We keep hearing the same thing from fire brigades and mountain rescue teams: they want a tough 13-inch FPV quadcopter with a thermal camera in the nose, to find people and hot spots. They fly these machines themselves and pay for every repair. A volunteer with hex keys and a soldering iron should change a bent arm in half an hour. Plan on 2,000 a year, at a factory cost under 900 euros without the battery.

The aircraft carries its camera and its battery, nothing else. The pack is a six-cell brick, 22.2 V, 1.5 kg, up to 100 mm wide, held by straps and plugged in through a 90 A XT90. I'd like 1.9 kg without it, and 37 N of thrust from each rotor at full speed. Keep it under a metre across with the propellers turning, so that it can start from a tailgate. It flies on dry days from -10 to 35 °C, and has to survive being set down at 2 m/s on hard, flat ground. The thermal camera is chosen: 20 mm wide, 28 long, M2 holes in its sides, analogue picture. The pilot should be able to tilt it by hand from level to at least 25 degrees up. The video transmitter is chosen too: 9 V, M3 on a 30.5 mm square.

We have a general metal and plastics shop: routers, mills, lathes, presses, sheet metal, printing, moulding and board assembly. Casters, forgers, extruders, platers and heat treaters are close by. Sheet and bar are metals and plastics; composites we'd have to buy in finished.

The designer's answer:

**What the numbers ask for**

I expect about 2.28 kg empty, 0.1 kg of it leads, so 3.78 kg with the pack, or 37 N.

- Hover: 9 N a rotor. With 37 N at 8,000 rpm, that is 8,000 × √(9/37) = 3,950 rpm.
- Full thrust on one arm: 37 N up at the motor.
- Landing: rubber feet 6 mm high, with bolt heads standing 2.2 mm proud beside them, leave 3.8 mm of travel. From 2 m/s the mean deceleration is 2²/(2 × 0.0038) = 526 m/s². The pack then presses with 790 N and each of four feet with 500 N; peaks may be double.

**Where the rotors go**

The metre limit allows hubs on a square of up to (1,000 − 330)/√2 = 473 mm. Arms that long would have a free length of 267 mm instead of 218 and bend 1.8 times as far. At 350 mm the discs would come within 10 mm of the middle line, where the antenna and the battery leads, 20 mm wide together with their fuse, rise. I take 404 mm: 37 mm from disc to middle line, 74 mm between neighbouring discs, 901 mm over the tips.

**A frame that can be mended**

| Choice | For | Against |
|---|---|---|
| One-piece cross | fewest joints | blank over 455 mm square; one bent arm scraps it all |
| Four arms between two plates (taken) | one arm is replaced | 8 bolts, 4 small roots to fit |
| Pack underneath | lower centre of mass | needs legs taller than the pack |
| Pack on top (taken) | flat belly, short feet | two wings needed to widen the seat |

The nose plate lies on the arms and the tail plate under them. Camera and boards get a 25 mm bay; the transmitter gets 38 mm at the tail. A top plate on eight posts carries two wings, whose strap slots leave 105 mm for the pack. Each of the four posts under the wings is screwed through both lower plates and a spacer, and stands directly over a rubber foot, so the landing load runs straight down.

**Arms: a closed box**

Routed carbon is the usual answer. A solid 22 × 9 mm carbon bar weighs 0.32 kg/m, and we would buy it finished. The same bar in solid 6061 weighs 0.53 kg/m. Hollowed from below to a 1.2 mm skin and 3 mm walls, and closed by a 1 mm cover, it has about 88 mm² of metal, 0.24 kg/m. Left open it would twist easily; the bonded cover makes it roughly fifteen times stiffer in twist (an estimate to be tested).

In flight the highest stress is 102 mm from the centre, where the arm narrows: 37 N × 184 mm × 4.5 / 940 mm⁴ = 33 MPa, against a yield near 275. The motor end rises 37 × 218³/(3 × 69,000 × 950) = 1.9 mm.

Landing asks more: the arm must stop its motor and propeller, about 0.28 kg, from 2 m/s. That takes 2 × √(0.28 × 19,500 N/m) = 148 N, or 130 MPa and a dip of 7.6 mm. The motor screws clear the ground by 7.8 mm, and by 4 mm once the feet are squeezed.

**Motors and propellers**

The motor drives the propeller directly. A gearbox would add parts for the user to mend. The bought stator is 41 mm across, wound for 450 rpm/V: 0.021 N m per ampere.

| | Needed per rotor | Available |
|---|---|---|
| Hover | about 0.2 N m | 0.45 N m rated, 21 A |
| 37 N | 0.2 × 37/9 = 0.82 N m | 1.0 N m peak, 47 A |
| 8,000 rpm | 17.8 V back-EMF, 3.7 V to drive 39 A | 22.2 V |

Rated torque gives 20 N a rotor, 2.2 times the weight. Full speed is for bursts.

Two 696 bearings sit in the motor base, with 14 mm between them. The lower one takes the thrust through a washer and screw on the shaft's end; a wave washer preloads both. The rotor's skirt is a steel flux ring pressed on the aluminium bell with 0.05 mm of interference. At -10 °C the bell shrinks 0.016 mm more than the ring, and tolerances take more, so retaining compound goes into the joint.

The three-blade propellers are glass-filled nylon. At 8,000 rpm an 8.1 g blade, centred 75 mm out, pulls 0.0081 × 0.075 × 838² = about 430 N, or 12 MPa where it leaves the hub. Thrust adds bending there, so a spin test must confirm the root.

**Holding camera and antennas**

Soft TPU cheeks push onto the nose posts. Two M2 screws squeeze them against the camera, and friction holds the tilt. The plates are the stops, at level and 30 degrees. At the tail, a TPU holder carries the video antenna's socket and grips the battery leads; a TPU bracket under it carries one receiver antenna.

**Materials and processes**

| Pieces | Material | Process and what it asks |
|---|---|---|
| Nose, tail, top plate | 7075-T6, 4, 4 and 3 mm | routed, pocketed from below to 1.2 mm; pocket corners of 3.2 mm radius |
| Arms, wings | 6061-T6, 9 and 3 mm | routed; arms hollowed from one side |
| Arm covers | 6061-T6, 1 mm | stamped flat; 8,000 a year pay for the die |
| Posts | 6061-T6 | turned and tapped |
| Motor base; bell | 6061-T6; 7075-T6 | turned, then milled |
| Flux ring | S235 | turned from tube, painted |
| Shaft | stainless 420 | turned, hardened, ground |
| Heat sink | 6063-T6 | sawn from extrusion, milled |
| Propellers, one mould a hand | PA6-GF30 | moulded, bore reamed |
| Cheeks, holder, bracket | TPU | moulded with draft |
| Two circuit boards | FR4 | bought etched, assembled here |

Bearings, magnets, stators, screws, self-clinching nuts, fuse, camera, radios and antennas are bought.

**Power and leads**

The speed controller lies lowest in the stack, on a finned heat sink drawn up by six screws. The flight controller sits above it on silicone grommets. Three leads run along each arm under two ties. The battery leads are tied down behind their solder joints, then rise through the tail holder to the plug. The 9 V transmitter lead has a five-way plug and the 5 V leads four-way ones, so 9 V can't reach a 5 V unit.

A lead crushed in a crash could start a fire, so a 125 A strip fuse sits in the positive lead right behind the plug. The speed controller's limit of 90 A is 72% of that, so full throttle can't blow it. A short, 22.2 V over an assumed 20 mΩ of pack and leads, drives 1,100 A, nine times the rating; a test with the real pack must confirm that the fuse breaks it. The plug is the isolator. Loose, plug and fuse could reach the propellers, so a hook-and-loop tie must hold them to the pack; it isn't in the model yet.

**Building and mending**

Nuts go into the nose plate, then arms, spacers, tail plate and posts. Finished motors follow, then boards, radios, tail and nose fittings, top plate, wings and propellers. Rotors and propellers are balanced before fitting.

To change an arm, take off the top plate (eight screws), cut the arm's ties, unsolder three leads, remove two arm bolts and ease the stack screw at the root. The root is slotted, so it slides off its stack screw and the boards stay in place. The motor moves to the new arm on four screws. The front right arm also carries a receiver antenna.

**Check against the brief**

| Target | Verdict |
|---|---|
| Under 1 m across | met, 901 mm |
| 1.9 kg without battery | missed, about 2.28 kg by estimate |
| 37 N a rotor | to be tested for one rotor; missed for all four together |
| Pack 1.5 kg, 100 mm wide, 22.2 V | width met, 105 mm between strap slots; voltage met at the fuse, 32 V against 25.2 V fully charged, to be tested at the boards; the wings under the pack in a hard landing to be tested |
| Tilt at least 25° | met, 0 to 30° |
| Camera and transmitter mounts | met, M2 through cheeks 20 mm apart; four M3 on 30.5 mm |
| -10 to 35 °C, dry | to be tested |
| Set down at 2 m/s | open: the motor screws can strike the ground, so taller feet or bumpers under the arm ends must come first, then a test |
| Arm changed in half an hour | to be tested |
| Under 900 euros, 2,000 a year | not costed; served by in-house aluminium instead of bought carbon, stamped covers, one cheek for both sides and one post used six times |

What must change or be settled before release (the model still has the XT90, its leads, the 125 A fuse and the 90 A speed controller):

- The plug's 90 A holds all four rotors to about 6,900 rpm, or 28 N each: 4 × 0.61 N m × 723 rad/s / 22.2 V = 80 A before losses. 37 N from all four takes 4 × 0.82 × 838 / 22.2 = 124 A, also before losses, so the XT90 you named, its leads, the fuse and the speed controller's 90 A limit must grow, unless you can accept 28 N when all four pull. The winding would need more rpm/V too: 124 A over 20 mΩ drops 2.5 V, and only 0.7 V is spare.
- The aircraft is 0.38 kg too heavy, or 95 g for each arm and motor. I see that saving only in smaller motors, which would cost thrust: can you accept 2.28 kg?
- Taller feet, or bumpers under the arm ends, must keep the motor screws off the ground when the aircraft is set down at 2 m/s.
- A hook-and-loop tie must be added to hold the plug and fuse to the pack.

Weak spots that remain:
- Hover, at 66 Hz, should lie clear of the frame's own frequencies. A hard climb passes one near 5,600 rpm (an estimate), hence the balancing; if a vibration test shows that isn't enough, the arms must be stiffened.
- The belly clears the ground by 6 mm, and its bolt heads by 3.8 mm, so landing spots must be flat.
- Windings and boards are open to rain.

design.py (build123d, millimetres) builds the pieces and their assembly, and ends with product, the parts list, where each made piece names the folder of its shop programs. Its other words: bodies: what moves as one, the first standing still; joins: how the copies of a body hold; joints: a tree, each at 0 in the pose drawn; holds_by: the pair that keeps a setting, or hand, or load; stops: copies that meet at the end of a range; cables: drawn only; order: each copy with the way it comes from, and how far; show: about six seconds of the product at work; carries: the load of its use; yearly: how many are made in a year; spec: the ratings, loads, sizes and flows of such a product; drives: what moves each axis; balances: it walks, flies, swims or balances. Part 1 of 2:

FILE: design.py
"""13-inch FPV quadcopter with a thermal nose camera. Sizes run X to the nose, Y to the left, Z up; the whole then heads toward -Y."""
import math

from build123d import *


HEADING = Rot(0, 0, -90)
PATTERN = 404  # square of the four motors
MOTOR_AT = PATTERN / math.sqrt(2)  # along an arm
ARMS = {"front right": -45, "rear right": -135, "rear left": 135, "front left": 45}
BLADE_AT = {"front right": -17, "rear right": -29, "rear left": 16, "front left": -40}
CLOCKWISE = ("front right", "rear left")

PLATE_T, ARM_T, TOP_T, WING_T, SHORT_POST = 4, 9, 3, 3, 25
# Each battery post is screwed through both lower plates and a spacer, and bears straight down on a rubber landing pad
LANDING_D, LANDING_TIP_D, LANDING_H = 12, 10, 6
Z_TAIL = LANDING_H
Z_BAY = Z_ARM = Z_TAIL + PLATE_T
Z_NOSE = Z_ARM + ARM_T
Z_DECK = Z_NOSE + PLATE_T
Z_TOP = Z_DECK + SHORT_POST
Z_WING = Z_TOP + TOP_T
LONG_POST = Z_TOP - Z_BAY
M3_HOLE, M4_HOLE, M3_SINK = 3.2, 4.2, 6.8
M3_NUT_HOLE, M4_NUT_HOLE, NUT_SHANK = 4.2, 5.4, 0.9  # for standard self-clinching nuts M3 and M4, of the hardened kind for sheet to 90 HRB
CORNER_R, SLOT_W = 1.2, 3
NOSE_POST, MID_POST, TAIL_POST = (156, 20), (64, 25), (-158, 21)
POST_D, POST_THREAD, POST_DRILL, POST_EDGE = 6, 9, 11, 0.3
STACK = 30.5  # standard M3 square of flight stacks and video transmitters
STACK_AT = STACK / math.sqrt(2)
ARM_BOLTS = (45, 61)  # along an arm
MOTOR_PCD, PAD_HOLE, BUMPER_HOLE, BUMPER_AT = 30, 16, 4, 311  # standard motor foot, four M4 on a 30 circle
# Half outlines: x, y and the corner's radius
ARM_EDGE = [(5, 4.9, 2), (14.1, 14, 2), (70, 14, 60), (102, 11, 80), (246, 11, 40), (271, 17.5, 14), (286, 14.5, 16), (302, 17.5, 10), (319, 10, 3), (322, 0, 6)]
# The aluminium arm is a closed box of a carbon one's weight, which sways and twists well above hover speed: a room milled from below, shut by a flush cover
ARM_ROOM = [(67, 10, 3.5), (102, 7, 80), (190, 8, 200), (246, 8, 40), (269, 13, 3.5)]
COVER_EDGE = [(55.5, 12.9, 3.2), (70, 12.9, 59), (102, 9.9, 81), (246, 9.9, 41), (271, 16.3, 13), (286, 13.4, 17), (302, 16.3, 3.2)]
COVER_T, BOND_LINE = 1, 0.1  # toughened epoxy on ledge and rim; the outer arm bolt and the motor screws clamp the cover's ends
PAD_RECESS, BUMPER_POCKET = 22, [(304, 13, 3.5), (318, 7, 3.5)]  # from below
ARM_SKIN, ARM_CHAMFER, ROOT_SLOT_AT, ROOT_SLOT = 1.2, 1, (35, 8), (38, 6.5)
LOBES = [(-59, 37, 4), (-37, 59, 4), (-10, 32, 8), (10, 32, 8), (37, 59, 4), (59, 37, 4)]  # over and under the arm roots
TAIL_EDGE = [(-165, 27, 5), (-100, 35, 40), (-64, 35, 6), *LOBES[1:], (71, 30, 4), (71, 19, 4), (32, 0, 8)]  # its fork reaches under the front battery posts
NOSE_EDGE = [(-64, 0, 8), (-71, 18, 4), (-71, 30, 4), *LOBES[:-1], (59, 37, 8), (72, 32, 20), (159, 26, 3), (163, 16, 3)]
TOP_EDGE = [(-165, 27, 3), (-70, 31, 60), (70, 31, 60), (160, 26, 3), (163, 16, 2), (156, 11.5, 4), (148, 11.5, 2.5)]
# Pockets from below bring the plates near carbon's weight. Rims, ribs over the arms and the seats of posts and nuts keep the full thickness
PLATE_SKIN, POCKET_R = 1.2, 3.2
END_BAY = [(9, 0), (49, 40), (54, 35)]  # between the ribs over two arms
SIDE_BAY, FORK_BAY = [*END_BAY, (29, 10)], [*END_BAY, (55, 15.5), (32, 0)]
# Half outlines on the middle line, then whole ones on each side of it
NOSE_BAYS = [[(56, 16), (95, 16)]], [[(97.5, 1.5), (150, 1.5), (150, 23.5), (97.5, 27)]]
TAIL_BAYS = [[(-73, 16), (-56, 16)], [(-162, 15), (-150, 15)]], [[(-112, 20), (-73, 20), (-73, 32), (-100, 32, 30), (-112, 30.5)]]
TOP_BAYS = ([[(-138, 25), (-114, 26)], [(-30, 28), (4, 28)], [(111, 25.5), (143, 24)]],
            [[(-112, 8), (-69, 8), (-69, 28), (-112, 26)], [(-59, 10), (-32, 10), (-32, 28), (-59, 28)], [(6, 10), (59, 10), (59, 28), (6, 28)], [(69, 8), (109, 8), (109, 26.5), (69, 28.5)]])
WING_EDGE = [(62, 20, 6), (75, 13, 1.5), (78, 16, 1.5), (47, 59, 3), (18, 59, 2), (12, 51, 3)]
CHEVRON = [(0, 0), (14, 7.5), (30, 7.5), (17, 0), (30, -7.5), (14, -7.5)]
CHEVRONS = [(5, 0), (31, 0), (-32, 180)]  # tip and turn
LENS_L, LENS_W, LENSES = 53, 11, (84, -87)
VENT_D, VENTS = 6, [(74, 24), (89, 23.5), (104, 23), (-102, 21), (-118, 21), (-134, 21)]
TIE_HOLE, TIE_HOLES = 3, [(130, 20), (140, 20), (-146, 17)]
LEAD_SLOT_AT, LEAD_SLOT = -147, (14, 24)
STRAP_L, WING_STRAP, NOSE_STRAP, TAIL_STRAP = 23, (33, 54), (82, 20), (-126, 25)
WING_WINDOW, WING_WINDOWS = [(0, 30), (12, 30), (3, 43), (-9, 43)], (26, 45)
WING_ARCH = [(-20, 30), (-8, 30), (-4, 36), (4, 36), (8, 30), (20, 30), (11, 43), (-11, 43)]
TAIL_WINDOW_AT, TAIL_WINDOW = -131, (32, 38)
CENTRE_HOLE, VTX_VENT = 14, 28
NOSE_CHEVRON, NOSE_HOLES = 56, (140, 13)
LEAD_TIE_AT, LEAD_TIE_SLOT, LEAD_PAD = -61, 7, (7, 20)  # a tie holds the battery leads down on a pad behind their solder joints

# ---- Motor, 4114 class, 450 rpm/V. Heights are from its foot
FOOT_D, FOOT_T, SCALLOP_D = 38, 6, 12
STATOR_D, STATOR_H, STATOR_Z, TEETH = 41, 14, 12, 12
YOKE_D, TOOTH_W, SHOE_T, SLOT_GAP, COIL_T, COIL_END = 24, 3.2, 1.3, 1.8, 1.5, 2
SEAT_D, TUBE_D, TUBE_TOP, TUBE_BORE, RECESS_D = 22, 19, 28, 13, 15.6
BEARING_ID, BEARING_OD, BEARING_W, BEARING_SPLIT = 6, 15, 5, 8.9  # 696
BEARINGS, BEARING_PLAY = (4, TUBE_TOP - BEARING_W), 0.02
HOUSING_D, JOURNAL_D = BEARING_OD - 0.01, BEARING_ID - 0.006  # N7 with retaining compound, and g5: the inner rings slide
WAVE_BORE, WAVE_H = 6.3, 0.2  # a wave washer, 0.5 high when free, preloads both bearings and springs back from being pressed solid; its bore clears the collar's fillet. It is drawn flat
COLLAR_Z, SHAFT_END = TUBE_TOP + WAVE_H, BEARINGS[0]  # the end screw seats its washer on the shaft, so that its force stays off the balls
TUBE_FLAT = 0.6  # clocks the stator, with its leads toward the arm
BELL_D, RING_Z, RING_TOP, RIM_Z, RIM_D, RIM_EDGE, CROWN_Z, BOSS_D, BOSS_Z = 50, 10, 28.5, 31, 43, 1.2, 34.5, 17, 37.5
SPIGOT_ID, RING_PRESS, ROOF_D, ROOF_Z = 43.2, 0.05, 20, 30.5  # the flux ring is pressed on the bell's bare spigot with retaining compound, which holds it when frost shrinks the spigot
SPOKES, SPOKE_W, WINDOW_ID, WINDOW_R = 6, 2.2, 20, 1.6
GRIPS, GRIP_DEPTH, BOSS_SINK = 24, 0.45, 0.7  # the grooves leave narrow teeth that bite into the propeller's hub
GLUE = 0.1  # on the diameter
RING_ID = 45.8  # 2.1 of steel returns a pole's flux at 1.6 T
MAGNETS, MAGNET_W, AIR_GAP = 14, 8, 0.4
MAGNET_TOP, COMB_H, COMB_GAP = STATOR_Z + STATOR_H, 2.5, MAGNET_W + 0.1  # the spigot ends in a comb that spaces the magnets
SHAFT_TOP, THREAD_Z, COLLAR_D, PRESS_D, PRESS, CENTRE_D = 58.5, 47, 8.5, 7, 0.03, 2
END_THREAD, END_DRILL, WASHER_T = 8, 10.5, 1
NUT_FLANGE, NUT_H = (14.2, 1.1), 7.3  # standard flanged M6 propeller nut
LEAD_IN = 0.3

# ---- Propeller, 13 x 7 inches, three blades
BLADES, HUB_D, HUB_H, HUB_BORE, HUB_DRAFT = 3, 25, 11.5, 6, 0.9  # the bore is reamed, and centres on the shaft's ground seat
POCKETS, POCKET_AT, POCKET_W, POCKET_ARC, HUB_WEB = 6, 8.2, 4, 16, 2.5
TRAILING_EDGE, TIP_RAKE, TIP_LEAD_R, TIP_TRAIL_R = 0.5, 6, 9, 2
# Radius, leading edge's y and z, width in plan, drop to the trailing edge, thickness, camber
BLADE = [(9, 4.5, 9.8, 10, 8, 4.6, 0.2), (22, 6.3, 9.9, 14.5, 8.8, 4.2, 0.4), (35, 8.4, 10.2, 19.5, 10.2, 3.7, 0.7), (48, 10, 10.4, 23.8, 11, 3.2, 0.9),
         (61, 10.9, 10.4, 26.2, 10.9, 2.9, 1), (74, 11.2, 10.2, 27, 9.9, 2.6, 1), (87, 11, 9.9, 26.5, 8.5, 2.4, 1), (100, 10.4, 9.6, 25, 7, 2.2, 0.9),
         (113, 9.5, 9.3, 22.8, 5.7, 2, 0.8), (126, 8.3, 9, 20.1, 4.5, 1.8, 0.7), (139, 6.8, 8.7, 16.8, 3.4, 1.6, 0.5), (152, 5, 8.4, 13.2, 2.4, 1.4, 0.4),
         (165, 2.9, 8.1, 9.3, 1.6, 1.3, 0.3)]
CHORD_STEPS = 8  # on each face, closer toward the round nose

# ---- Nose
CAMERA_W, CAMERA_L, CAMERA_EDGE, CAMERA_BACK, CAMERA_RISE = 20, 28, 2.5, 15, 4.2  # standard 20 mm camera with M2 side holes
HOOD_D, HOOD_DEPTH, LENS_D, CAMERA_THREAD = 17, 4, 11, 4
PIVOT = (166, 0, Z_DECK + SHORT_POST / 2)
TILT = 30  # level, its socket lies under the top plate; fully up, its heel lies on the nose plate
CAMERA_SOCKET, CAMERA_NOTCH = (7, 10, 6), (5, 6)
CHEEK_T, CHEEK_D, CHEEK_TIP, CHEEK_FLAT, CHEEK_SLOPE, M2_HOLE = 3, 11, 176, 8, 168, 2.2
SLEEVE_BORE, SLEEVE_MOUTH, DRAFT = POST_D - 0.05, 0.5, 0.8  # the soft sleeves push onto their posts by hand, and the plates trap them
INTERFACE_AT, INTERFACE, TAPE_T = (108, 0), (24, 22, 15), 1

# ---- Tail
SLEEVE_D, HOLDER_WALL, HOLDER_HEEL = 10.5, 2.5, Z_BAY + 18
SOCKET_AT, SOCKET_RISE, PAD_T, PAD_W, PAD_L = (-190, 0, Z_TOP - 5), 50, 3, 22, 16
SMA_D, SMA_HOLE, SMA_PITCH, SMA_AF, SMA_L = 6.35, 6.5, 0.706, 8, 11  # SMA socket, 1/4-36
SMA_FLANGE, SMA_FLANGE_D, SMA_FLANGE_T, SMA_SCREWS = (16, 5.7), 9.5, 1.6, 12.2  # its standard two-hole flange, tapped M2
LINER_PLAY, LINER_SHELF, LINER_RIM, LINER_BORE = 0.1, 2, 3, 6.1  # the holder lines the top plate's slot and grips both battery leads
SMA_PLUG_AT, SMA_PLUG_L, FERRULE_D, FERRULE_L = 3, 9, 6, 8
STEM_D, STEM_SLEEVE_D, STEM_BEND, STEM_BEND_R, STEM_L = 3.6, 5, 23, 60, 229
CAP_NECK_D, CAP_NECK_L, CAP_D, CAP_TOP_D, CAP_H, CAP_EDGE, CAP_SHOULDER = 11, 18, 29, 27, 14, 1.5, 3
PEAK_D, PEAK_TIP_D, PEAK_H = 20, 1.5, 21
WHIP_D, TEE_L, TEE_D, TEE_STEM, TEE_STEM_D = 1.8, 44, 5, 16, 4
TAIL_TEE_L, KNOB_D, KNOB_L = 74, 8, 7  # the knobs stand outside the bracket's ears, so that the sleeve can't slide out of its ties
ARM_WHIP, TAIL_WHIP = (38, -14), (50, 15)  # length beyond the sleeve, and bend
TEE_ON_ARM, TEE_ON_TAIL = 160, Z_BAY + 15
Z_HOLDER = TEE_ON_TAIL - TEE_D / 2  # the holder stands on the antenna bracket
BRACKET_H, RAIL_H, EAR_PLAY = Z_HOLDER - Z_BAY, 4, 0.2
SMALL_TIE_W, SMALL_TIE_HEAD, TAIL_TIE_Y = 2.5, (3.5, 4.5), 27.8
PLUG, PLUG_CAP, POLE_PITCH = (10, 22, 22), 13, 11  # XT90
FUSE, FUSE_CUP, FUSE_FROM, FUSE_Y, FUSE_GAP = (13, 11, 64), 8, 12, 6, 8  # in the positive lead, between the liner and the plug
PLUG_SEAM_AT, PLUG_PANEL_AT, PLUG_PANEL, PLUG_RELIEF = 8, 26, (14, 10), 0.3

# ---- Electronics
BOARD_T, BOARD_HOLE, BOARD_R = 1.6, 4, 3
ESC_L, ESC_W, ESC_CORNER, ESC_TAB = 58, 63, 3, (26, 54)  # the tab carries the shunts and the capacitors
PHASE_PADS, PHASE_Y, PHASE_HOLE, BATTERY_PAD, BATTERY_HOLE = (22.5, 13.5, 4.5), 29, 1.8, (-50, 7), 4.2
FET_Y, FET_H, THERMAL_PAD, PAD_SQUEEZE = 22.9, 1, (52, 6, 1.5), 0.4  # package, pad and boss together stray by 0.25 at most
SINK_L, SINK_W, SINK_BASE, SINK_HOLE = 55, 53, 1.2, 7.5  # under the speed controller
SINK_GAP = FET_H + THERMAL_PAD[2] - PAD_SQUEEZE
SINK_BOSS, BOSS_XS, BOSS_Y = 5, (-25, 0, 25), 15  # three screws beside each row of transistors draw the sink onto it
FINS, FIN_T, FIN_H, FIN_PITCH = 3, 1, 2, 3  # fins on each side of each rib
FC_W = 46
GROMMET_D, GROMMET_FOOT, GROMMET_HEAD, M3_NUT_H = 6.5, 4.5, 2, 1.5
GROMMET_H = GROMMET_FOOT + BOARD_T + GROMMET_HEAD
Z_STACK = Z_DECK + M3_NUT_H
Z_ESC = Z_STACK + GROMMET_FOOT
Z_FC = Z_ESC + GROMMET_H
ESC_PORT, FC_ESC_PORT, FC_CAMERA_PORT, FC_VIDEO_PORT, FC_RADIO_PORT = (ESC_L / 2, 0), (FC_W / 2, -4.5), (FC_W / 2, 6.5), (-FC_W / 2, 0), (4, -FC_W / 2)
VTX_AT, VTX_W, VTX_H, VTX_FINS, VTX_FIN_H, VTX_THREAD, SPACER_H, SPACER_D = -93, 37, 8, 9, 7, 7, 6, 6
RECEIVER_AT, RECEIVER_PAD_AT, RECEIVER_PAD = (55, -36.5), (53.5, -34), (11, 7, 3.5)  # the pad lifts it over the arm bolt's end
RECEIVER_BOARD, RECEIVER_CHIPS, RECEIVER_CAN, CAN_AT, UFL_D, UFL_AT = (27, 13, 1.2), (20, 9, 2), (6, 10, 3), 8.5, 2.5, (-9, 4.5)
# The shrink sleeve's sections: place, width, underside, top
WRAP, WRAP_WALL = [(-16, 15, 0.5, 7.5), (-12, 16, 0, 8.5), (-5, 16, 0, 9.2), (1, 16, 0, 8.5), (5, 15, 0, 7.6), (9, 16, 0, 8.6), (13, 15.5, 0, 7.6), (17, 12, 1.5, 5.5)], 0.3
PHASE_D, BATTERY_D = 3, 6.3  # 16 and 8 AWG silicone wire
LEAD_TIE_Y = BATTERY_PAD[1] + BATTERY_D / 2
CORE_D, CORE_PITCH = 0.8, 1  # 30 AWG in JST SH plugs
LEAD_Z = 2  # above the arm
BOOT_FROM, BOOT_L, BOOT_WALL = 21, 22, 0.4
TIES, TIE_W, TIE_T, TIE_HEAD, TIE_BITE = (110, 206), 4.6, 1, (5, 7), 0.2
TIE_STUB, TIE_TAIL = 0.8, 9  # what is left of a strap beyond its head

UP = (Align.CENTER, Align.CENTER, Align.MIN)
DOWN = (Align.CENTER, Align.CENTER, Align.MAX)
FLIP = Rot(180, 0, 0)


def polar(radius, angle):
    return radius * math.cos(math.radians(angle)), radius * math.sin(math.radians(angle))


def pair(x, y):
    return [(x, y), (x, -y)]


def square(side, x=0):
    return [(x + a * side / 2, b * side / 2) for a in (1, -1) for b in (1, -1)]


def drill_point(d):
    return d / 2 / math.tan(math.radians(59))


def rounded(corners, radius=CORNER_R):
    """A polygon with round corners; a third number gives a corner its own radius."""
    points, arcs = [Vector(c[:2]) for c in corners], []
    for k, corner in enumerate(points):
        r = corners[k][2] if len(corners[k]) > 2 else radius
        back, on = ((points[(k + step) % len(points)] - corner).normalized() for step in (-1, 1))
        half = math.radians(back.get_angle(on)) / 2
        arcs.append((corner + back * r / math.tan(half), corner + (back + on).normalized() * (r / math.sin(half) - r), corner + on * r / math.tan(half)))
    face = Face(Wire([edge for last, arc in zip(arcs[-1:] + arcs, arcs) for edge in (Edge.make_line(last[2], arc[0]), Edge.make_three_point_arc(*arc))]))
    return face if face.normal_at().Z > 0 else -face


def both_sides(half, radius=CORNER_R):
    return rounded(half + [(x, -y, *r) for x, y, *r in reversed(half) if y], radius)


def section(points):
    """A half section (radius, height) to revolve about Z."""
    with BuildSketch(Plane.XZ) as sketch:
        with BuildLine():
            Polyline(points, close=True)
        make_face()
    return sketch.sketch


MID_POSTS = pair(*MID_POST) + pair(-MID_POST[0], MID_POST[1])
BOLTS = [polar(s, a) for a in ARMS.values() for s in ARM_BOLTS]
FOOT_HOLES = [polar(MOTOR_PCD / 2, a) for a in (45, 135, 225, 315)]
PAD_SCREWS = [(MOTOR_AT + x, y) for x, y in FOOT_HOLES]
SINK_SCREWS = [p for x in BOSS_XS for p in pair(x, BOSS_Y)]


# ---- Frame
def cover_outline(play=0):
    with BuildSketch() as sketch:
        add(both_sides(COVER_EDGE))
        if play:
            offset(amount=play)
    return sketch.sketch


def make_arm():
    """Underside up."""
    with BuildPart() as arm:
        extrude(both_sides(ARM_EDGE), ARM_T)  # the mitred roots abut
        chamfer(arm.faces().sort_by(Axis.Z)[0].edges(), ARM_CHAMFER)
        with BuildSketch():
            SlotCenterToCenter(2 * STACK_AT, M4_HOLE)  # the root slides off the stack screw, so that the boards stay in place
            with Locations(pair(*ROOT_SLOT_AT)):
                SlotOverall(*ROOT_SLOT)
        extrude(amount=ARM_T, mode=Mode.SUBTRACT)
        for pocket in (ARM_ROOM, BUMPER_POCKET):
            extrude(Pos(0, 0, ARM_SKIN) * both_sides(pocket), ARM_T, mode=Mode.SUBTRACT)
        extrude(Pos(0, 0, ARM_T) * cover_outline(BOND_LINE), -COVER_T - BOND_LINE, mode=Mode.SUBTRACT)
        with Locations([(s, 0) for s in ARM_BOLTS] + PAD_SCREWS):
            Hole(M4_HOLE / 2)
        with Locations((MOTOR_AT, 0, ARM_T)):
            CounterBoreHole(PAD_HOLE / 2, PAD_RECESS / 2, ARM_T - ARM_SKIN)
        with Locations((BUMPER_AT, 0)):
            Hole(BUMPER_HOLE / 2)
    return arm.part


def make_arm_cover():
    with BuildPart() as cover:
        extrude(cover_outline(), COVER_T)
        with Locations([(ARM_BOLTS[-1], 0)] + PAD_SCREWS):
            Hole(M4_HOLE / 2)
        with Locations((MOTOR_AT, 0)):
            Hole(PAD_RECESS / 2)
    return cover.part


def bays(middle, sides, round_the_centre=()):
    """A plate's pockets at the height of their floor. Those round the centre go by quarter turns from the nose."""
    faces = [Rot(0, 0, 90 * k) * both_sides(half, POCKET_R) for k, half in enumerate(round_the_centre)] + [both_sides(half, POCKET_R) for half in middle]
    faces += [rounded([(x, side * y, *r) for x, y, *r in corners], POCKET_R) for corners in sides for side in (1, -1)]
    return Pos(0, 0, PLATE_SKIN) * Sketch(faces)


def make_tail_plate():
    """Underside up."""
    with BuildPart() as plate:
        extrude(both_sides(TAIL_EDGE), PLATE_T)
        extrude(bays(*TAIL_BAYS, (FORK_BAY, SIDE_BAY, END_BAY, SIDE_BAY)), PLATE_T, mode=Mode.SUBTRACT)
        with BuildSketch():
            with Locations((TAIL_WINDOW_AT, 0)):
                RectangleRounded(*TAIL_WINDOW, 3)
            with Locations(pair(*TAIL_STRAP)):
                SlotOverall(STRAP_L, SLOT_W)
            Circle(CENTRE_HOLE / 2)
            with Locations((VTX_AT, 0)):
                Circle(VTX_VENT / 2)
        extrude(amount=PLATE_T, mode=Mode.SUBTRACT)
        with Locations([(*p, PLATE_T) for p in square(STACK) + MID_POSTS]):
            CounterSinkHole(M3_HOLE / 2, M3_SINK / 2, counter_sink_angle=90)
        with Locations(square(STACK, VTX_AT) + pair(*TAIL_POST)):
            Hole(M3_HOLE / 2)
        with Locations(BOLTS):
            Hole(M4_HOLE / 2)
    return plate.part


def make_nose_plate():
    """Underside up."""
    with BuildPart() as plate:
        extrude(both_sides(NOSE_EDGE), PLATE_T)
        extrude(bays(*NOSE_BAYS, (END_BAY, SIDE_BAY) * 2), PLATE_T, mode=Mode.SUBTRACT)
        extrude(Pos(NOSE_CHEVRON, 0) * rounded(CHEVRON), PLATE_T, mode=Mode.SUBTRACT)
        with BuildSketch():
            with Locations(pair(*NOSE_STRAP)):
                SlotOverall(STRAP_L, SLOT_W)
            with Locations(pair(LEAD_TIE_AT, LEAD_TIE_Y + SLOT_W / 2)):
                SlotOverall(LEAD_TIE_SLOT, SLOT_W)
            Circle(CENTRE_HOLE / 2)
        extrude(amount=PLATE_T, mode=Mode.SUBTRACT)
        with Locations(MID_POSTS + pair(*NOSE_POST)):
            Hole(M3_HOLE / 2)
        with Locations(pair(*NOSE_HOLES)):
            Hole(TIE_HOLE / 2)
        with Locations(square(STACK)):
            Hole(M3_NUT_HOLE / 2)
        with Locations(BOLTS):
            Hole(M4_NUT_HOLE / 2)
    return plate.part


def lens_window():
    with BuildSketch() as sketch:
        with BuildLine():
            for side in (1, -1):
                ThreePointArc((-LENS_L / 2, 0), (0, side * LENS_W / 2), (LENS_L / 2, 0))
        make_face()
        fillet(sketch.vertices(), 1.5)
    return sketch.sketch


def make_top_plate():
    """Underside up."""
    with BuildPart() as plate:
        extrude(both_sides(TOP_EDGE), TOP_T)
        extrude(bays(*TOP_BAYS), TOP_T, mode=Mode.SUBTRACT)
        for x, turn in CHEVRONS:
            extrude(Pos(x, 0) * Rot(0, 0, turn) * rounded(CHEVRON), TOP_T, mode=Mode.SUBTRACT)
        for x in LENSES:
            extrude(Pos(x, 0) * lens_window(), TOP_T, dir=(0, 0, 1), mode=Mode.SUBTRACT)
        with BuildSketch():
            with Locations((LEAD_SLOT_AT, 0)):
                RectangleRounded(*LEAD_SLOT, 2)
        extrude(amount=TOP_T, mode=Mode.SUBTRACT)
        with Locations([p for vent in VENTS for p in pair(*vent)]):
            Hole(VENT_D / 2)
        with Locations([p for hole in TIE_HOLES for p in pair(*hole)]):
            Hole(TIE_HOLE / 2)
        with Locations(MID_POSTS + pair(*NOSE_POST)):
            Hole(M3_HOLE / 2)
        with Locations([Pos(p) * FLIP for p in pair(*TAIL_POST)]):
            CounterSinkHole(M3_HOLE / 2, M3_SINK / 2, counter_sink_angle=90)
    return plate.part


def make_wing():
    with BuildPart() as wing:
        extrude(rounded(WING_EDGE + [(-x, y, r) for x, y, r in reversed(WING_EDGE)]), WING_T)
        extrude(rounded(WING_ARCH, 2), WING_T, mode=Mode.SUBTRACT)
        for side in (1, -1):
            for at in WING_WINDOWS:
                extrude(rounded([(side * (at + x), y) for x, y in WING_WINDOW], 2.5), WING_T, mode=Mode.SUBTRACT)
            with BuildSketch():
                with Locations((side * WING_STRAP[0], WING_STRAP[1])):
                    SlotOverall(STRAP_L, SLOT_W)
            extrude(amount=WING_T, mode=Mode.SUBTRACT)
            with Locations((side * MID_POST[0], MID_POST[1], WING_T)):
                CounterSinkHole(M3_HOLE / 2, M3_SINK / 2, counter_sink_angle=90)
    return wing.part


def tapped_end(thread, drill):
    """The room of a blind M3 hole that enters at z = 0 and goes up."""
    return section([(0, 0), (1.5, 0), (1.5, thread), (1.25, thread), (1.25, drill), (0, drill + drill_point(2.5))])


def post(length):
    with BuildPart() as rod:
        Cylinder(POST_D / 2, length, align=UP)
        chamfer(rod.edges().filter_by(GeomType.CIRCLE), POST_EDGE)
        for end in (Location(), Pos(0, 0, length) * Rot(180, 0, 0)):
            revolve(end * tapped_end(POST_THREAD, POST_DRILL), Axis.Z, mode=Mode.SUBTRACT)
    return rod.part


def make_short_post():
    return post(SHORT_POST)


def make_long_post():
    return post(LONG_POST)


# ---- Nose and tail fittings
CHEEK_IN = CAMERA_W / 2 - NOSE_POST[1]  # the face against the camera, from the post
CHEEK_PIVOT = PIVOT[0] - NOSE_POST[0]


def sleeve_bore(length):
    """The room for a post from z = 0 up, with a lead-in at each end."""
    r, c = SLEEVE_BORE / 2, SLEEVE_MOUTH
    return section([(0, 0), (r + c, 0), (r, c), (r, length - c), (r + c, length), (0, length)])


def make_cheek():
    """About its post and its middle height, so that one piece serves both sides."""
    r, tip, half = CHEEK_D / 2, CHEEK_TIP - NOSE_POST[0], SHORT_POST / 2
    plan = [(-r, CHEEK_IN, 1), (tip, CHEEK_IN, 0.8), (tip, CHEEK_IN + CHEEK_T, 0.8), (r + 1, CHEEK_IN + CHEEK_T, 0.8), (r - 1, r, 4.5), (-r, r, 4.5)]
    with BuildPart() as cheek:
        extrude(rounded(plan), half, taper=DRAFT)
        with BuildSketch(Plane.XZ):
            Polygon((CHEEK_SLOPE - NOSE_POST[0], half), (tip, CHEEK_FLAT / 2), (tip + 1, CHEEK_FLAT / 2), (tip + 1, half), align=None)
        extrude(amount=CHEEK_D * 2, both=True, mode=Mode.SUBTRACT)
        mirror(about=Plane.XY)
        revolve(Pos(0, 0, -half) * sleeve_bore(SHORT_POST), Axis.Z, mode=Mode.SUBTRACT)
        with Locations(Pos(CHEEK_PIVOT, 0) * Rot(90, 0, 0)):
            Hole(M2_HOLE / 2)
    return cheek.part


SOCKET = Pos(SOCKET_AT) * Rot(0, SOCKET_RISE - 90, 0)  # on the pad's outer face, Z along the antenna
PAD_TOP = SOCKET_AT[0] + (Z_TOP - SOCKET_AT[2]) * math.tan(math.radians(SOCKET_RISE))
PAD_TOE = (SOCKET * Pos(-PAD_L / 2, 0, 0)).position
PAD_HEEL = (SOCKET * Pos(-PAD_L / 2, 0, -PAD_T)).position
LINER = Pos(LEAD_SLOT_AT, 0, Z_TOP + TOP_T / 2) * Rot(0, SOCKET_RISE - 90, 0)  # Z along the battery leads, which rise as the antenna does
SOCKET_SCREWS = [SOCKET * Pos(p) for p in pair(0, SMA_SCREWS / 2)]
SLANTED_HOLES = [(SOCKET, SMA_HOLE), *[(place, M2_HOLE) for place in SOCKET_SCREWS], *[(LINER * Pos(p), LINER_BORE) for p in pair(0, POLE_PITCH / 2)]]
SLANT_DEPTH = 8


def make_tail_holder(holes=SLANTED_HOLES):
    """Two sleeves for the tail posts, two walls that meet at the antenna's slanted pad, and a shelf with the battery leads' liner."""
    (x, y), end, lean = TAIL_POST, PAD_TOE.X - 3, math.tan(math.radians(DRAFT))
    plan = lambda inset, z, past: Pos(0, 0, z) * rounded([(x + past, y + 2 - inset), (SOCKET_AT[0], PAD_W / 2 - inset), (end - past, PAD_W / 2 - inset),
                                                          (end - past, inset - PAD_W / 2), (SOCKET_AT[0], inset - PAD_W / 2), (x + past, inset - y - 2)], 1)
    height = Z_TOP - Z_HOLDER
    thinner = height * lean
    with BuildPart() as room:
        loft([plan(HOLDER_WALL, Z_TOP, 1), plan(HOLDER_WALL - thinner, Z_HOLDER, 1)])
        split(bisect_by=Plane(SOCKET).offset(-PAD_T), keep=Keep.BOTTOM)
    with BuildPart() as holder:
        loft([plan(0, Z_TOP, 0), plan(thinner, Z_HOLDER, 0)])
        add(room.part, mode=Mode.SUBTRACT)
        with BuildSketch(Plane.XZ):
            Polygon((x + 1, Z_TOP), (PAD_TOP, Z_TOP), (PAD_TOE.X, PAD_TOE.Z), (PAD_HEEL.X, PAD_HEEL.Z), (x + 1, HOLDER_HEEL), align=None)
        extrude(amount=2 * y, both=True, mode=Mode.INTERSECT)
        with Locations([(*p, Z_HOLDER) for p in pair(x, y)]):
            Cone(SLEEVE_D / 2 - thinner, SLEEVE_D / 2, height, align=UP)
        front, side = LEAD_SLOT_AT + LEAD_SLOT[0] / 2 + LINER_RIM + 1, LEAD_SLOT[1] / 2 + LINER_RIM
        shelf = both_sides([(x - LINER_RIM, y, 1), (x + LINER_RIM, y, 1), (x + LINER_RIM + y - side, side, 3), (front, side, 3)])
        extrude(Pos(0, 0, Z_TOP) * shelf, -LINER_SHELF)
        with BuildSketch(Plane.XY.offset(Z_TOP)):
            with Locations((LEAD_SLOT_AT, 0)):
                RectangleRounded(*(size - 2 * LINER_PLAY for size in LEAD_SLOT), 2)
        extrude(amount=TOP_T, taper=4 * DRAFT)
        for p in pair(x, y):
            revolve(Pos(*p, Z_HOLDER) * sleeve_bore(height), Axis((*p, 0), (0, 0, 1)), mode=Mode.SUBTRACT)
        for place, d in holes:
            with Locations(place):
                Cylinder(d / 2, 2 * SLANT_DEPTH, mode=Mode.SUBTRACT)
    return holder.part


SLEEVE_AT_TEE = SLEEVE_D / 2 - (Z_TOP - TEE_ON_TAIL) * math.tan(math.radians(DRAFT))
TEE_BEHIND = SLEEVE_AT_TEE + TEE_D / 2
RAIL_L = TAIL_TEE_L - 2 * (KNOB_L + EAR_PLAY)


def make_antenna_bracket():
    """Two eyes for the tail posts, and behind them a rail as wide as the antenna that lies on it. The rail's ends are the ears for the ties. About the middle of its top, between the posts."""
    y, lean = TAIL_POST[1], math.tan(math.radians(DRAFT))
    with BuildPart() as bracket:
        with BuildSketch():
            with Locations((-TEE_BEHIND, 0)):
                RectangleRounded(TEE_D, RAIL_L, 0.8)
            with Locations(pair(-TEE_BEHIND / 2, y)):
                Rectangle(TEE_BEHIND, POST_D + 1)
        extrude(amount=-RAIL_H, taper=DRAFT)
        with Locations(pair(0, y)):
            Cone(SLEEVE_D / 2 - 0.3 - BRACKET_H * lean, SLEEVE_D / 2 - 0.3, BRACKET_H, align=DOWN)
        for p in pair(0, y):
            revolve(Pos(*p, -BRACKET_H) * sleeve_bore(BRACKET_H), Axis((*p, 0), (0, 0, 1)), mode=Mode.SUBTRACT)
    return bracket.part


# ---- Motor
def make_motor_base():
    seat, low, high, c = HOUSING_D / 2, BEARINGS[0] + BEARING_W, BEARINGS[1], LEAD_IN
    with BuildPart() as base:
        revolve(section([(RECESS_D / 2, 0), (FOOT_D / 2, 0), (FOOT_D / 2, FOOT_T), (SEAT_D / 2, FOOT_T), (SEAT_D / 2, STATOR_Z), (TUBE_D / 2, STATOR_Z),
                         (TUBE_D / 2, TUBE_TOP - c), (TUBE_D / 2 - c, TUBE_TOP), (seat + c, TUBE_TOP), (seat, TUBE_TOP - c), (seat, high), (TUBE_BORE / 2, high),
                         (TUBE_BORE / 2, low), (seat, low), (seat, BEARINGS[0]), (RECESS_D / 2, BEARINGS[0] - 2 * c)]), Axis.Z)
        with PolarLocations(FOOT_D / 2, 4):
            Hole(SCALLOP_D / 2)  # one of them lets the leads out
        with Locations(FOOT_HOLES):
            Hole(2)  # M4
        with Locations((TUBE_FLAT - TUBE_D / 2, 0, STATOR_Z)):
            Box(TUBE_D, TUBE_D, TUBE_TOP, align=(Align.MAX, Align.CENTER, Align.MIN), mode=Mode.SUBTRACT)
    return base.part


def bell_window():
    """The opening between two spokes, about +X."""
    with BuildSketch() as sketch:
        Circle(RIM_D / 2)
        Circle(WINDOW_ID / 2, mode=Mode.SUBTRACT)
        with PolarLocations(RIM_D / 2, SPOKES, 180 / SPOKES):
            Rectangle(RIM_D, SPOKE_W, mode=Mode.SUBTRACT)
        fillet(sketch.vertices(), WINDOW_R)
    return sketch.faces().sort_by(Axis.X)[-1]


SPIGOT_D, COMB_Z = RING_ID + RING_PRESS, MAGNET_TOP - COMB_H


def make_bell():
    r, spigot, c = BELL_D / 2, SPIGOT_D / 2, LEAD_IN
    with BuildPart() as bell:
        revolve(section([(SPIGOT_ID / 2, COMB_Z), (spigot - c, COMB_Z), (spigot, COMB_Z + 2 * c), (spigot, RING_TOP), (r, RING_TOP), (r, RIM_Z - RIM_EDGE), (r - RIM_EDGE, RIM_Z),
                         (RIM_D / 2 + c, RIM_Z), (BOSS_D / 2, CROWN_Z), (BOSS_D / 2, BOSS_Z), (PRESS_D / 2 + BOSS_SINK, BOSS_Z), (PRESS_D / 2, BOSS_Z - BOSS_SINK), (PRESS_D / 2, ROOF_Z + c),
                         (PRESS_D / 2 + c, ROOF_Z), (ROOF_D / 2, ROOF_Z), (SPIGOT_ID / 2, RING_TOP)]), Axis.Z)
        window = bell_window()
        for k in range(SPOKES):
            extrude(Rot(0, 0, k * 360 / SPOKES) * window, BOSS_Z, dir=(0, 0, 1), mode=Mode.SUBTRACT)
        with Locations((0, 0, MAGNET_TOP)), PolarLocations(spigot, MAGNETS):
            Box(MAGNET_W, COMB_GAP, COMB_H, align=DOWN, mode=Mode.SUBTRACT)
        with Locations((0, 0, BOSS_Z)), PolarLocations((BOSS_D + PRESS_D) / 4, GRIPS):
            Box((BOSS_D - PRESS_D) / 2 + c, GRIP_DEPTH * math.sqrt(2), GRIP_DEPTH * math.sqrt(2), rotation=(45, 0, 0), mode=Mode.SUBTRACT)
    return bell.part


def make_flux_ring():
    """The rotor's skirt. The land below the magnets takes the balancing putty."""
    with BuildPart() as ring:
        with Locations((0, 0, RING_Z)):
            Cylinder(BELL_D / 2, RING_TOP - RING_Z, align=UP)
        Hole(RING_ID / 2)
        chamfer(ring.edges().filter_by(GeomType.CIRCLE), LEAD_IN)
    return ring.part


PROP_SEAT_D, SEAT_TOP, PRESS_TOP = HUB_BORE - 0.03, THREAD_Z - 1, BOSS_Z - BOSS_SINK
CENTRE_DEPTH = CENTRE_D / 2 / math.tan(math.radians(30))


def make_shaft():
    c, low, press = LEAD_IN, SHAFT_END, (PRESS_D + PRESS) / 2
    with BuildPart() as shaft:
        revolve(section([(0, low), (JOURNAL_D / 2 - c, low), (JOURNAL_D / 2, low + c), (JOURNAL_D / 2, COLLAR_Z), (COLLAR_D / 2, COLLAR_Z), (COLLAR_D / 2, ROOF_Z), (press, ROOF_Z),
                         (press, PRESS_TOP - 2 * c), (press - c, PRESS_TOP), (PROP_SEAT_D / 2, PRESS_TOP), (PROP_SEAT_D / 2, SEAT_TOP), (HUB_BORE / 2, THREAD_Z),
                         (HUB_BORE / 2, SHAFT_TOP - 0.7), (HUB_BORE / 2 - 0.7, SHAFT_TOP), (CENTRE_D / 2, SHAFT_TOP), (0, SHAFT_TOP - CENTRE_DEPTH)]), Axis.Z)  # M6 for a standard propeller with a 6 bore
        revolve(Pos(0, 0, low) * tapped_end(END_THREAD, END_DRILL), Axis.Z, mode=Mode.SUBTRACT)
    return shaft.part


def tube(outer, inner, height):
    with BuildPart() as ring:
        Cylinder(outer / 2, height, align=UP)
        Hole(inner / 2)
    return ring.part


def bearing_ring(outer, inner, seat):
    with BuildPart() as ring:
        add(tube(outer, inner, BEARING_W))
        chamfer([e for e in ring.edges().filter_by(GeomType.CIRCLE) if math.isclose(e.radius, seat / 2)], LEAD_IN)
    return ring.part


def make_magnet():
    """About +X. Its upper corners are chamfered to find the comb."""
    half, c = MAGNET_W / 2, LEAD_IN
    with BuildPart() as magnet:
        add(tube(RING_ID - GLUE, STATOR_D + 2 * AIR_GAP, STATOR_H))
        with BuildSketch(Plane.YZ):
            Polygon((-half, 0), (half, 0), (half, STATOR_H - c), (half - c, STATOR_H), (c - half, STATOR_H), (-half, STATOR_H - c), align=None)
        extrude(amount=RING_ID, mode=Mode.INTERSECT)
    return magnet.part


def make_stator():
    with BuildPart() as core:
        with BuildSketch():
            Circle(STATOR_D / 2)
            Circle(STATOR_D / 2 - SHOE_T, mode=Mode.SUBTRACT)
            with PolarLocations(STATOR_D / 2, TEETH, 180 / TEETH):
                Rectangle(4 * SHOE_T, SLOT_GAP, mode=Mode.SUBTRACT)
            with PolarLocations((STATOR_D - SHOE_T) / 4, TEETH):
                Rectangle((STATOR_D - SHOE_T) / 2, TOOTH_W)
            Circle(YOKE_D / 2)
            Circle((TUBE_D + GLUE) / 2, mode=Mode.SUBTRACT)
            with Locations((TUBE_FLAT - (TUBE_D + GLUE) / 2, 0)):
                Rectangle(2 * TUBE_FLAT, TUBE_D / 2, align=(Align.MAX, Align.CENTER))
        extrude(amount=STATOR_H)
        Cone(TUBE_D / 2 + 0.5, TUBE_D / 2, 0.5, align=UP, mode=Mode.SUBTRACT)
    return core.part


def make_winding():
    inner, outer = YOKE_D / 2 + 0.3, STATOR_D / 2 - SHOE_T - 0.4
    with BuildPart() as coil:
        with BuildSketch(Plane.YZ.offset(inner)):
            with Locations((0, STATOR_H / 2)):
                RectangleRounded(TOOTH_W + 2 * COIL_T, STATOR_H + 2 * COIL_END, 2.6)
                Rectangle(TOOTH_W, STATOR_H, mode=Mode.SUBTRACT)
        extrude(amount=outer - inner)
    with BuildPart() as winding:
        with PolarLocations(0, TEETH):
            add(coil.part)
        with Locations((0, 0, -COIL_END - 0.6)):
            add(tube(2 * outer - 3, 2 * outer - 7, 1.2))  # the links from coil to coil
    return winding.part


def blade_point(row, u, side):
    """At the share u of the chord: on the upper face (1), the mean line (0) or the lower face (-1) of an anticlockwise blade."""
    r, y, z, width, drop, thick, camber = row
    body = (thick - TRAILING_EDGE / 3) * 2.6 * math.sqrt(u) * (1 - u) + TRAILING_EDGE * u if side else 0
    return Vector(r, y - width * u, z - drop * u + 4 * camber * u * (1 - u) + side * body / 2)


def blade_section(row):
    """One curve from the trailing edge round the nose and back."""
    steps = [k / CHORD_STEPS for k in range(-CHORD_STEPS, CHORD_STEPS + 1)]
    points = [blade_point(row, v * v, math.copysign(1, v)) for v in steps]
    return Face(Wire([Edge.make_spline(points, parameters=steps), Edge.make_line(points[-1], points[0])]))


def blade_tip():
    """The plan that rakes the tip: the leading edge sweeps round to a point at the trailing edge."""
    (r0, y0, _, w0, *_), (r1, y1, _, w1, *_) = BLADE[-2:]
    lead, trail = (r0 - TIP_RAKE, y0 + 2.5), (r0, y0 - w0 - 1)
    point, shoulder = (r1 + 0.4, y1 - w1 - 0.2, TIP_TRAIL_R), (r1 - TIP_RAKE, y1 + (y0 - y1) * TIP_RAKE / (r1 - r0) + 0.2, TIP_LEAD_R)
    return rounded([(0, HUB_D, 1), (0, -HUB_D, 1), (r0 - HUB_D, -HUB_D, 1), (*trail, 1), point, shoulder, (*lead, 1), (r0 - HUB_D, HUB_D, 1)])


def hub_pockets():
    with BuildSketch() as sketch:
        with BuildLine(mode=Mode.PRIVATE) as path:
            CenterArc((0, 0), POCKET_AT, (360 / POCKETS - POCKET_ARC) / 2, POCKET_ARC)
        with PolarLocations(0, POCKETS):
            SlotArc(path.edge(), POCKET_W)
    return sketch.sketch


POCKET_DEPTH = (HUB_H - HUB_WEB) / 2


def make_propeller_ccw():
    with BuildPart() as blade:
        loft([blade_section(row) for row in BLADE])
        extrude(blade_tip(), 2 * HUB_H, both=True, mode=Mode.INTERSECT)
    with BuildPart() as propeller:
        Cone(HUB_D / 2, HUB_D / 2 - HUB_H * math.tan(math.radians(HUB_DRAFT)), HUB_H, align=UP)
        with PolarLocations(0, BLADES):
            add(blade.part)
        extrude(hub_pockets(), POCKET_DEPTH, taper=1.5, mode=Mode.SUBTRACT)
        extrude(Pos(0, 0, HUB_H) * Rot(180, 0, 0) * hub_pockets(), POCKET_DEPTH, taper=1.5, mode=Mode.SUBTRACT)
        with Locations(Rot(180, 0, 0)):
            CounterSinkHole(HUB_BORE / 2, HUB_BORE / 2 + LEAD_IN, counter_sink_angle=90)
    return propeller.part

def make_propeller_cw():
    with BuildPart() as propeller:
        mirror(make_propeller_ccw(), about=Plane.XZ)
    return propeller.part


# ---- Boards
ESC_EDGE = [(-ESC_L / 2 - ESC_TAB[0], ESC_TAB[1] / 2, 1.5), (-ESC_L / 2, ESC_TAB[1] / 2, 1), (-ESC_L / 2, ESC_W / 2 - ESC_CORNER, 1.5), (ESC_CORNER - ESC_L / 2, ESC_W / 2, 1.5),
            (ESC_L / 2 - ESC_CORNER, ESC_W / 2, 1.5), (ESC_L / 2, ESC_W / 2 - ESC_CORNER, 1.5)]


def board(edge):
    with BuildPart() as laminate:
        extrude(both_sides(edge), BOARD_T)
        with Locations(square(STACK)):
            Hole(BOARD_HOLE / 2)
    return laminate.part


def make_speed_controller():
    with BuildPart() as laminate:
        add(board(ESC_EDGE))
        with Locations([p for x in PHASE_PADS for side in (1, -1) for p in pair(side * x, PHASE_Y)]):
            Hole(PHASE_HOLE / 2)
        with Locations(pair(*BATTERY_PAD)):
            Hole(BATTERY_HOLE / 2)
        with Locations(SINK_SCREWS):
            Hole(M2_HOLE / 2)
    return laminate.part


def sink_profile():
    """Across the board, whose underside is at 0: a base, fins below it, and two ribs through it."""
    with BuildSketch() as sketch:
        with Locations((0, -SINK_GAP)):
            Rectangle(SINK_W, SINK_BASE, align=(Align.CENTER, Align.MAX))
        with Locations((BOSS_Y, 0), (-BOSS_Y, 0)):
            Rectangle(SINK_BOSS, SINK_GAP + SINK_BASE + FIN_H, align=(Align.CENTER, Align.MAX))
            with Locations([(side * ((SINK_BOSS - FIN_T) / 2 + k * FIN_PITCH), -SINK_GAP) for side in (1, -1) for k in range(1, FINS + 1)]):
                Rectangle(FIN_T, SINK_BASE + FIN_H, align=(Align.CENTER, Align.MAX))
    return sketch.sketch


def make_heat_sink():
    with BuildPart() as sink:
        extrude(Plane.YZ * sink_profile(), SINK_L / 2, both=True)
        with BuildSketch():
            Rectangle(SINK_L, SINK_W)
            with Locations([(x, 0) for x in BOSS_XS]):
                Rectangle(SINK_BOSS, SINK_W, mode=Mode.SUBTRACT)
        extrude(amount=-SINK_GAP, mode=Mode.SUBTRACT)  # three bosses are left of each rib
        with Locations(square(STACK)):
            Hole(SINK_HOLE / 2)
        with Locations(SINK_SCREWS):
            Hole(1)  # M2
    return sink.part


def make_flight_controller():
    return board([(-FC_W / 2, FC_W / 2, BOARD_R), (FC_W / 2, FC_W / 2, BOARD_R)])


# ---- Bought parts
def screw(d, length, head_d, head_h, key):
    """Button head screw with a hexagon socket."""
    with BuildPart() as part:
        with BuildSketch(Plane.XZ):
            with BuildLine():
                Polyline((0.25 * head_d, head_h), (0, head_h), (0, -length), (0.38 * d, -length), (d / 2, 0.12 * d - length), (d / 2, 0), (head_d / 2, 0), (head_d / 2, 0.15 * head_h))
                RadiusArc((head_d / 2, 0.15 * head_h), (0.25 * head_d, head_h), -0.6 * head_d)
            make_face()
        revolve(axis=Axis.Z)
        with BuildSketch(Plane.XY.offset(head_h)):
            RegularPolygon(key / 2, 6, major_radius=False)
        extrude(amount=-0.65 * head_h, mode=Mode.SUBTRACT)
    return part.part


def m3_screw(length):
    return screw(3, length, 5.7, 1.65, 2)


def m4_screw(length):
    return screw(4, length, 7.6, 2.2, 2.5)


def m2_screw():
    with BuildPart() as part:
        revolve(section([(0, -6), (0.75, -6), (1, -5.76), (1, 0), (2, 0), (2, 0.7), (1.2, 1.6), (0, 1.6)]), Axis.Z)
        with Locations((0, 0, 1.6)), PolarLocations(0, 2, angular_range=180):
            Box(2, 0.5, 1.6, mode=Mode.SUBTRACT)
    return part.part


def sunk_screw(length):
    with BuildPart() as part:
        revolve(section([(0, -length), (1.2, -length), (1.5, 0.3 - length), (1.5, -1.86), (3.36, 0), (0, 0)]), Axis.Z)
        with BuildSketch():
            RegularPolygon(1, 6, major_radius=False)
        extrude(amount=-1.1, mode=Mode.SUBTRACT)
    return part.part


def press_nut(d, hole, body, height):
    """A self-clinching nut. The undercut that the plate flows into is left off"""
    with BuildPart() as nut:
        revolve(section([(d / 2, -NUT_SHANK), (hole / 2, -NUT_SHANK), (hole / 2, 0), (body / 2, 0), (body / 2, height), (d / 2, height)]), Axis.Z)
    return nut.part


def make_landing_pad():
    with BuildPart() as pad:
        Cone(LANDING_TIP_D / 2, LANDING_D / 2, LANDING_H, align=DOWN)
    return pad.part


def lock_nut(d, flats, body, height):
    with BuildPart() as nut:
        with BuildSketch():
            RegularPolygon(flats / 2, 6, major_radius=False)
        extrude(amount=height)
        edge = 0.062 * flats
        revolve(section([(d / 2, 0), (flats / 2, 0), (0.58 * flats, edge), (0.58 * flats, body - edge), (0.47 * flats, body), (0.47 * flats, height - edge), (0.4 * flats, height),
                         (d / 2, height)]), Axis.Z, mode=Mode.INTERSECT)
    return nut.part


def make_propeller_nut():
    d, t = NUT_FLANGE
    with BuildPart() as nut:
        add(lock_nut(6, 10, 5.5, NUT_H))
        revolve(section([(3, 0), (d / 2, 0), (d / 2, t), (3, 2 * t)]), Axis.Z)
    return nut.part


def make_grommet():
    r, neck, top = GROMMET_D / 2, BOARD_HOLE / 2, GROMMET_FOOT + BOARD_T
    with BuildPart() as grommet:
        revolve(section([(1.5, 0), (r, 0), (r, GROMMET_FOOT), (neck, GROMMET_FOOT), (neck, top), (r, top), (r, GROMMET_H), (1.5, GROMMET_H)]), Axis.Z)
    return grommet.part


CAMERA_FRONT = CAMERA_L - CAMERA_BACK
CAMERA_PORT = (-CAMERA_BACK - CAMERA_SOCKET[0], 0, (SHORT_POST - CAMERA_SOCKET[2]) / 2)


def make_camera():
    """About its pivot."""
    with BuildPart() as camera:
        with Locations((CAMERA_L / 2 - CAMERA_BACK, 0, CAMERA_RISE)):
            Box(CAMERA_L, CAMERA_W, CAMERA_W)
        chamfer(camera.edges().filter_by(Axis.X), CAMERA_EDGE)
        with Locations(Pos(CAMERA_FRONT, 0, CAMERA_RISE) * Rot(0, 90, 0)):
            Cone(LENS_D / 2, HOOD_D / 2, HOOD_DEPTH, align=DOWN, mode=Mode.SUBTRACT)
        with Locations((-CAMERA_BACK, 0, SHORT_POST / 2)):
            Box(*CAMERA_SOCKET, align=(Align.MAX, Align.CENTER, Align.MAX))
            Box(*CAMERA_NOTCH, CAMERA_W, align=UP, mode=Mode.SUBTRACT)
        with Locations(CAMERA_PORT):
            Box(4, 7, 3, mode=Mode.SUBTRACT)
        with Locations([Rot(side * 90, 0, 0) * Pos(0, 0, CAMERA_W / 2) for side in (1, -1)]):
            Hole(1, CAMERA_THREAD)
    return camera.part


def make_lens():
    with BuildPart() as lens:
        with BuildSketch(Plane.XZ):
            with BuildLine():
                Polyline((0, 2), (0, 0), (LENS_D / 2, 0))
                RadiusArc((LENS_D / 2, 0), (0, 2), -9)
            make_face()
        revolve(axis=Axis.Z)
    return lens.part


def module(size, edge):
    """A small board in shrink sleeve."""
    with BuildPart() as unit:
        Box(*size, align=UP)
        fillet(unit.edges().filter_by(Axis.X), edge)
        chamfer(unit.faces().filter_by(Axis.X).edges(), edge / 3)
    return unit.part


BOARD_TOP = WRAP_WALL + RECEIVER_CHIPS[2] + RECEIVER_BOARD[2]


def make_receiver():
    """Chips under the board; on it a shield can and two antenna sockets."""
    with BuildPart() as unit:
        with Locations((0, 0, WRAP_WALL)):
            Box(*RECEIVER_CHIPS, align=UP)
        with Locations((0, 0, BOARD_TOP)):
            Box(*RECEIVER_BOARD, align=DOWN)
            with Locations((CAN_AT, 0)):
                Box(*RECEIVER_CAN, align=UP)
            with Locations(pair(*UFL_AT)):
                Cylinder(UFL_D / 2, UFL_D, align=UP)
    return unit.part


def make_receiver_sleeve():
    """Clear shrink sleeve: it bulges over the leads, draws in behind the can and is pinched at the front."""
    def mouth(x, width, low, high, inset):
        with BuildSketch(Plane.YZ.offset(x)) as sketch:
            with Locations((0, (low + high) / 2)):
                RectangleRounded(width - 2 * inset, high - low - 2 * inset, 0.35 * (high - low) - inset)
        return sketch.sketch
    with BuildPart() as sleeve:
        for inset, mode in ((0, Mode.ADD), (WRAP_WALL, Mode.SUBTRACT)):
            loft([mouth(*row, inset) for row in WRAP], ruled=True, mode=mode)
    return sleeve.part


def tape(length, width, thickness=TAPE_T):
    with BuildPart() as pad:
        Box(length, width, thickness, align=UP)
    return pad.part


def make_transmitter():
    with BuildPart() as case:
        Box(VTX_W, VTX_W, VTX_H + VTX_FIN_H, align=UP)
        fillet(case.edges().filter_by(Axis.Z), 3)
        with Locations((0, 0, VTX_H)), GridLocations(0, VTX_W / (VTX_FINS + 0.5), 1, VTX_FINS - 1):
            Box(VTX_W, 2.4, VTX_FIN_H, align=UP, mode=Mode.SUBTRACT)
        with Locations((VTX_W / 2, 0, VTX_H / 2)):
            Box(4, 7, 3, mode=Mode.SUBTRACT)  # socket
        with Locations(Pos(-VTX_W / 2, 0, VTX_H / 2) * Rot(0, -90, 0)):
            Cylinder(2, 3, align=UP)  # MMCX plug
        with Locations(square(STACK)):
            Cylinder(1.5, VTX_THREAD, align=UP, mode=Mode.SUBTRACT)
    return case.part


def hexagon(flats, z):
    with BuildSketch(Plane.XY.offset(z)) as sketch:
        RegularPolygon(flats / 2, 6, major_radius=False)
    return sketch.sketch


SOCKET_TAIL = PAD_T + 6


def make_antenna_socket():
    with BuildPart() as socket:
        with BuildSketch(Plane.XY.offset(-PAD_T)):
            SlotOverall(*SMA_FLANGE, rotation=90)
            Circle(SMA_FLANGE_D / 2)
            with Locations(pair(0, SMA_SCREWS / 2)):
                Circle(1, mode=Mode.SUBTRACT)
        extrude(amount=-SMA_FLANGE_T)
        revolve(section([(0, -SOCKET_TAIL), (2, -SOCKET_TAIL), (2, -PAD_T), (SMA_D / 2, -PAD_T), (SMA_D / 2, SMA_L - PAD_T), (0, SMA_L - PAD_T)]), Axis.Z)
    return socket.part


def make_antenna_plug():
    with BuildPart() as plug:
        extrude(hexagon(SMA_AF, SMA_PLUG_AT), SMA_PLUG_L)
        with Locations((0, 0, SMA_PLUG_AT + SMA_PLUG_L)):
            Cylinder(FERRULE_D / 2, FERRULE_L, align=UP)
        Cylinder(SMA_D / 2, SMA_L - PAD_T, align=UP, mode=Mode.SUBTRACT)
    return plug.part


STEM_FROM = SMA_PLUG_AT + SMA_PLUG_L + FERRULE_L
STEM_KNEE = Pos(-STEM_BEND_R, 0, STEM_FROM) * Rot(0, -STEM_BEND, 0) * Pos(STEM_BEND_R, 0, 0)


def make_antenna_stem():
    with BuildPart() as stem:
        with BuildSketch(Plane.XY.offset(STEM_FROM)):
            Circle(STEM_SLEEVE_D / 2)
        revolve(axis=Axis((-STEM_BEND_R, 0, STEM_FROM), (0, -1, 0)), revolution_arc=STEM_BEND)
        with Locations(STEM_KNEE):
            Cylinder(STEM_D / 2, STEM_L, align=UP)
            Cone(STEM_SLEEVE_D / 2, STEM_D / 2, STEM_SLEEVE_D, align=UP)
    return stem.part


def make_antenna_cap():
    """A flat mushroom on a long neck, with a peak."""
    with BuildPart() as cap:
        with Locations((0, 0, CAP_NECK_L)):
            Cone(CAP_D / 2, CAP_TOP_D / 2, CAP_H, align=UP)
        fillet(cap.faces().sort_by(Axis.Z)[-1].edges(), CAP_SHOULDER)
        fillet(cap.faces().sort_by(Axis.Z)[0].edges(), CAP_EDGE)
        Cone(CAP_NECK_D / 2 - 1, CAP_NECK_D / 2, CAP_NECK_L, align=UP)
        with Locations((0, 0, CAP_NECK_L + CAP_H)):
            Cone(PEAK_D / 2, PEAK_TIP_D / 2, PEAK_H, align=UP)
    return cap.part


def radio_antenna(length, bend, sleeve=TEE_L):
    """A receiver antenna: its whip toward -Y, its feed toward -X."""
    with BuildPart() as whip:
        with Locations(Pos(0, 1 - sleeve / 2, 0) * Rot(0, 0, bend) * Rot(90, 0, 0)):
            Cylinder(WHIP_D / 2, length + 1, align=UP)
        Cylinder(TEE_D / 2, sleeve, rotation=(90, 0, 0))
        with Locations(Pos(0, 0, (TEE_D - TEE_STEM_D) / 2 - 0.1) * Rot(0, -90, 0)):
            Cylinder(TEE_STEM_D / 2, TEE_STEM, align=UP)
    return whip.part


def make_tail_antenna():
    with BuildPart() as knob:
        Cylinder(KNOB_D / 2, KNOB_L, rotation=(90, 0, 0))
        fillet(knob.edges().filter_by(GeomType.CIRCLE), 1.2)
    with BuildPart() as antenna:
        add(radio_antenna(*TAIL_WHIP, TAIL_TEE_L))
        with Locations(pair(0, (TAIL_TEE_L - KNOB_L) / 2)):
            add(knob.part)
    return antenna.part


def make_battery_plug():
    """Along Z from the cap that covers its solder cups."""
    t, w, length = PLUG
    body = lambda inset: both_sides([(inset - t / 2, w / 2 - inset, 2), (t / 2 - inset, w / 2 - inset, 2)])
    with BuildPart() as plug:
        loft([body(1), Pos(0, 0, PLUG_CAP / 2) * body(0)])
        extrude(Pos(0, 0, PLUG_CAP / 2) * body(0), PLUG_CAP / 2 + length)
        extrude(Pos(0, 0, PLUG_CAP + length) * body(1), -length / 2, mode=Mode.SUBTRACT)
        with Locations([(side * t / 2, 0, PLUG_CAP + 2.5 * k - 3) for side in (1, -1) for k in range(4)]):
            Box(1, w - 6, 1, mode=Mode.SUBTRACT)  # grip
        with Locations([(side * t / 2, 0, PLUG_PANEL_AT) for side in (1, -1)]):
            Box(2 * PLUG_RELIEF, *PLUG_PANEL, mode=Mode.SUBTRACT)
        extrude(Pos(0, 0, PLUG_SEAM_AT) * (body(-1) - body(PLUG_RELIEF)), PLUG_RELIEF, both=True, mode=Mode.SUBTRACT)  # where the cap meets the housing
        with Locations(pair(0, POLE_PITCH / 2)):
            Cylinder(BATTERY_D / 2 + 0.1, PLUG_CAP / 2, align=UP, mode=Mode.SUBTRACT)
            Hole(2.25)
    return plug.part


def make_plug_pin():
    with BuildPart() as pin:
        Cylinder(2.25, PLUG_CAP / 2 + PLUG[2] - 1, align=UP)
        fillet(pin.edges().sort_by(Axis.Z)[-1], 1)
    return pin.part


def make_fuse():
    """A strip fuse bolted between two ring terminals, in shrink sleeve. Along Z, with a cup for the lead at each end."""
    with BuildPart() as fuse:
        Box(*FUSE, align=UP)
        fillet(fuse.edges().filter_by(Axis.Z), 3)
        for z, align in ((0, UP), (FUSE[2], DOWN)):
            with Locations((0, 0, z)):
                Cylinder(BATTERY_D / 2 + 0.1, FUSE_CUP, align=align, mode=Mode.SUBTRACT)
    return fuse.part


def make_boot():
    """Shrink sleeve over a motor's leads, along -X on the arm."""
    def mouth(x, width, height, inset):
        with BuildSketch(Plane.YZ.offset(x)) as sketch:
            with Locations((0, height / 2)):
                RectangleRounded(width - 2 * inset, height - 2 * inset, 1.8 - inset)
        return sketch.sketch
    with BuildPart() as boot:
        for inset, mode in ((0, Mode.ADD), (BOOT_WALL, Mode.SUBTRACT)):
            loft([mouth(0, 14, 9, inset), mouth(-BOOT_L, 10.4, 4.2, inset)], mode=mode)
    return boot.part
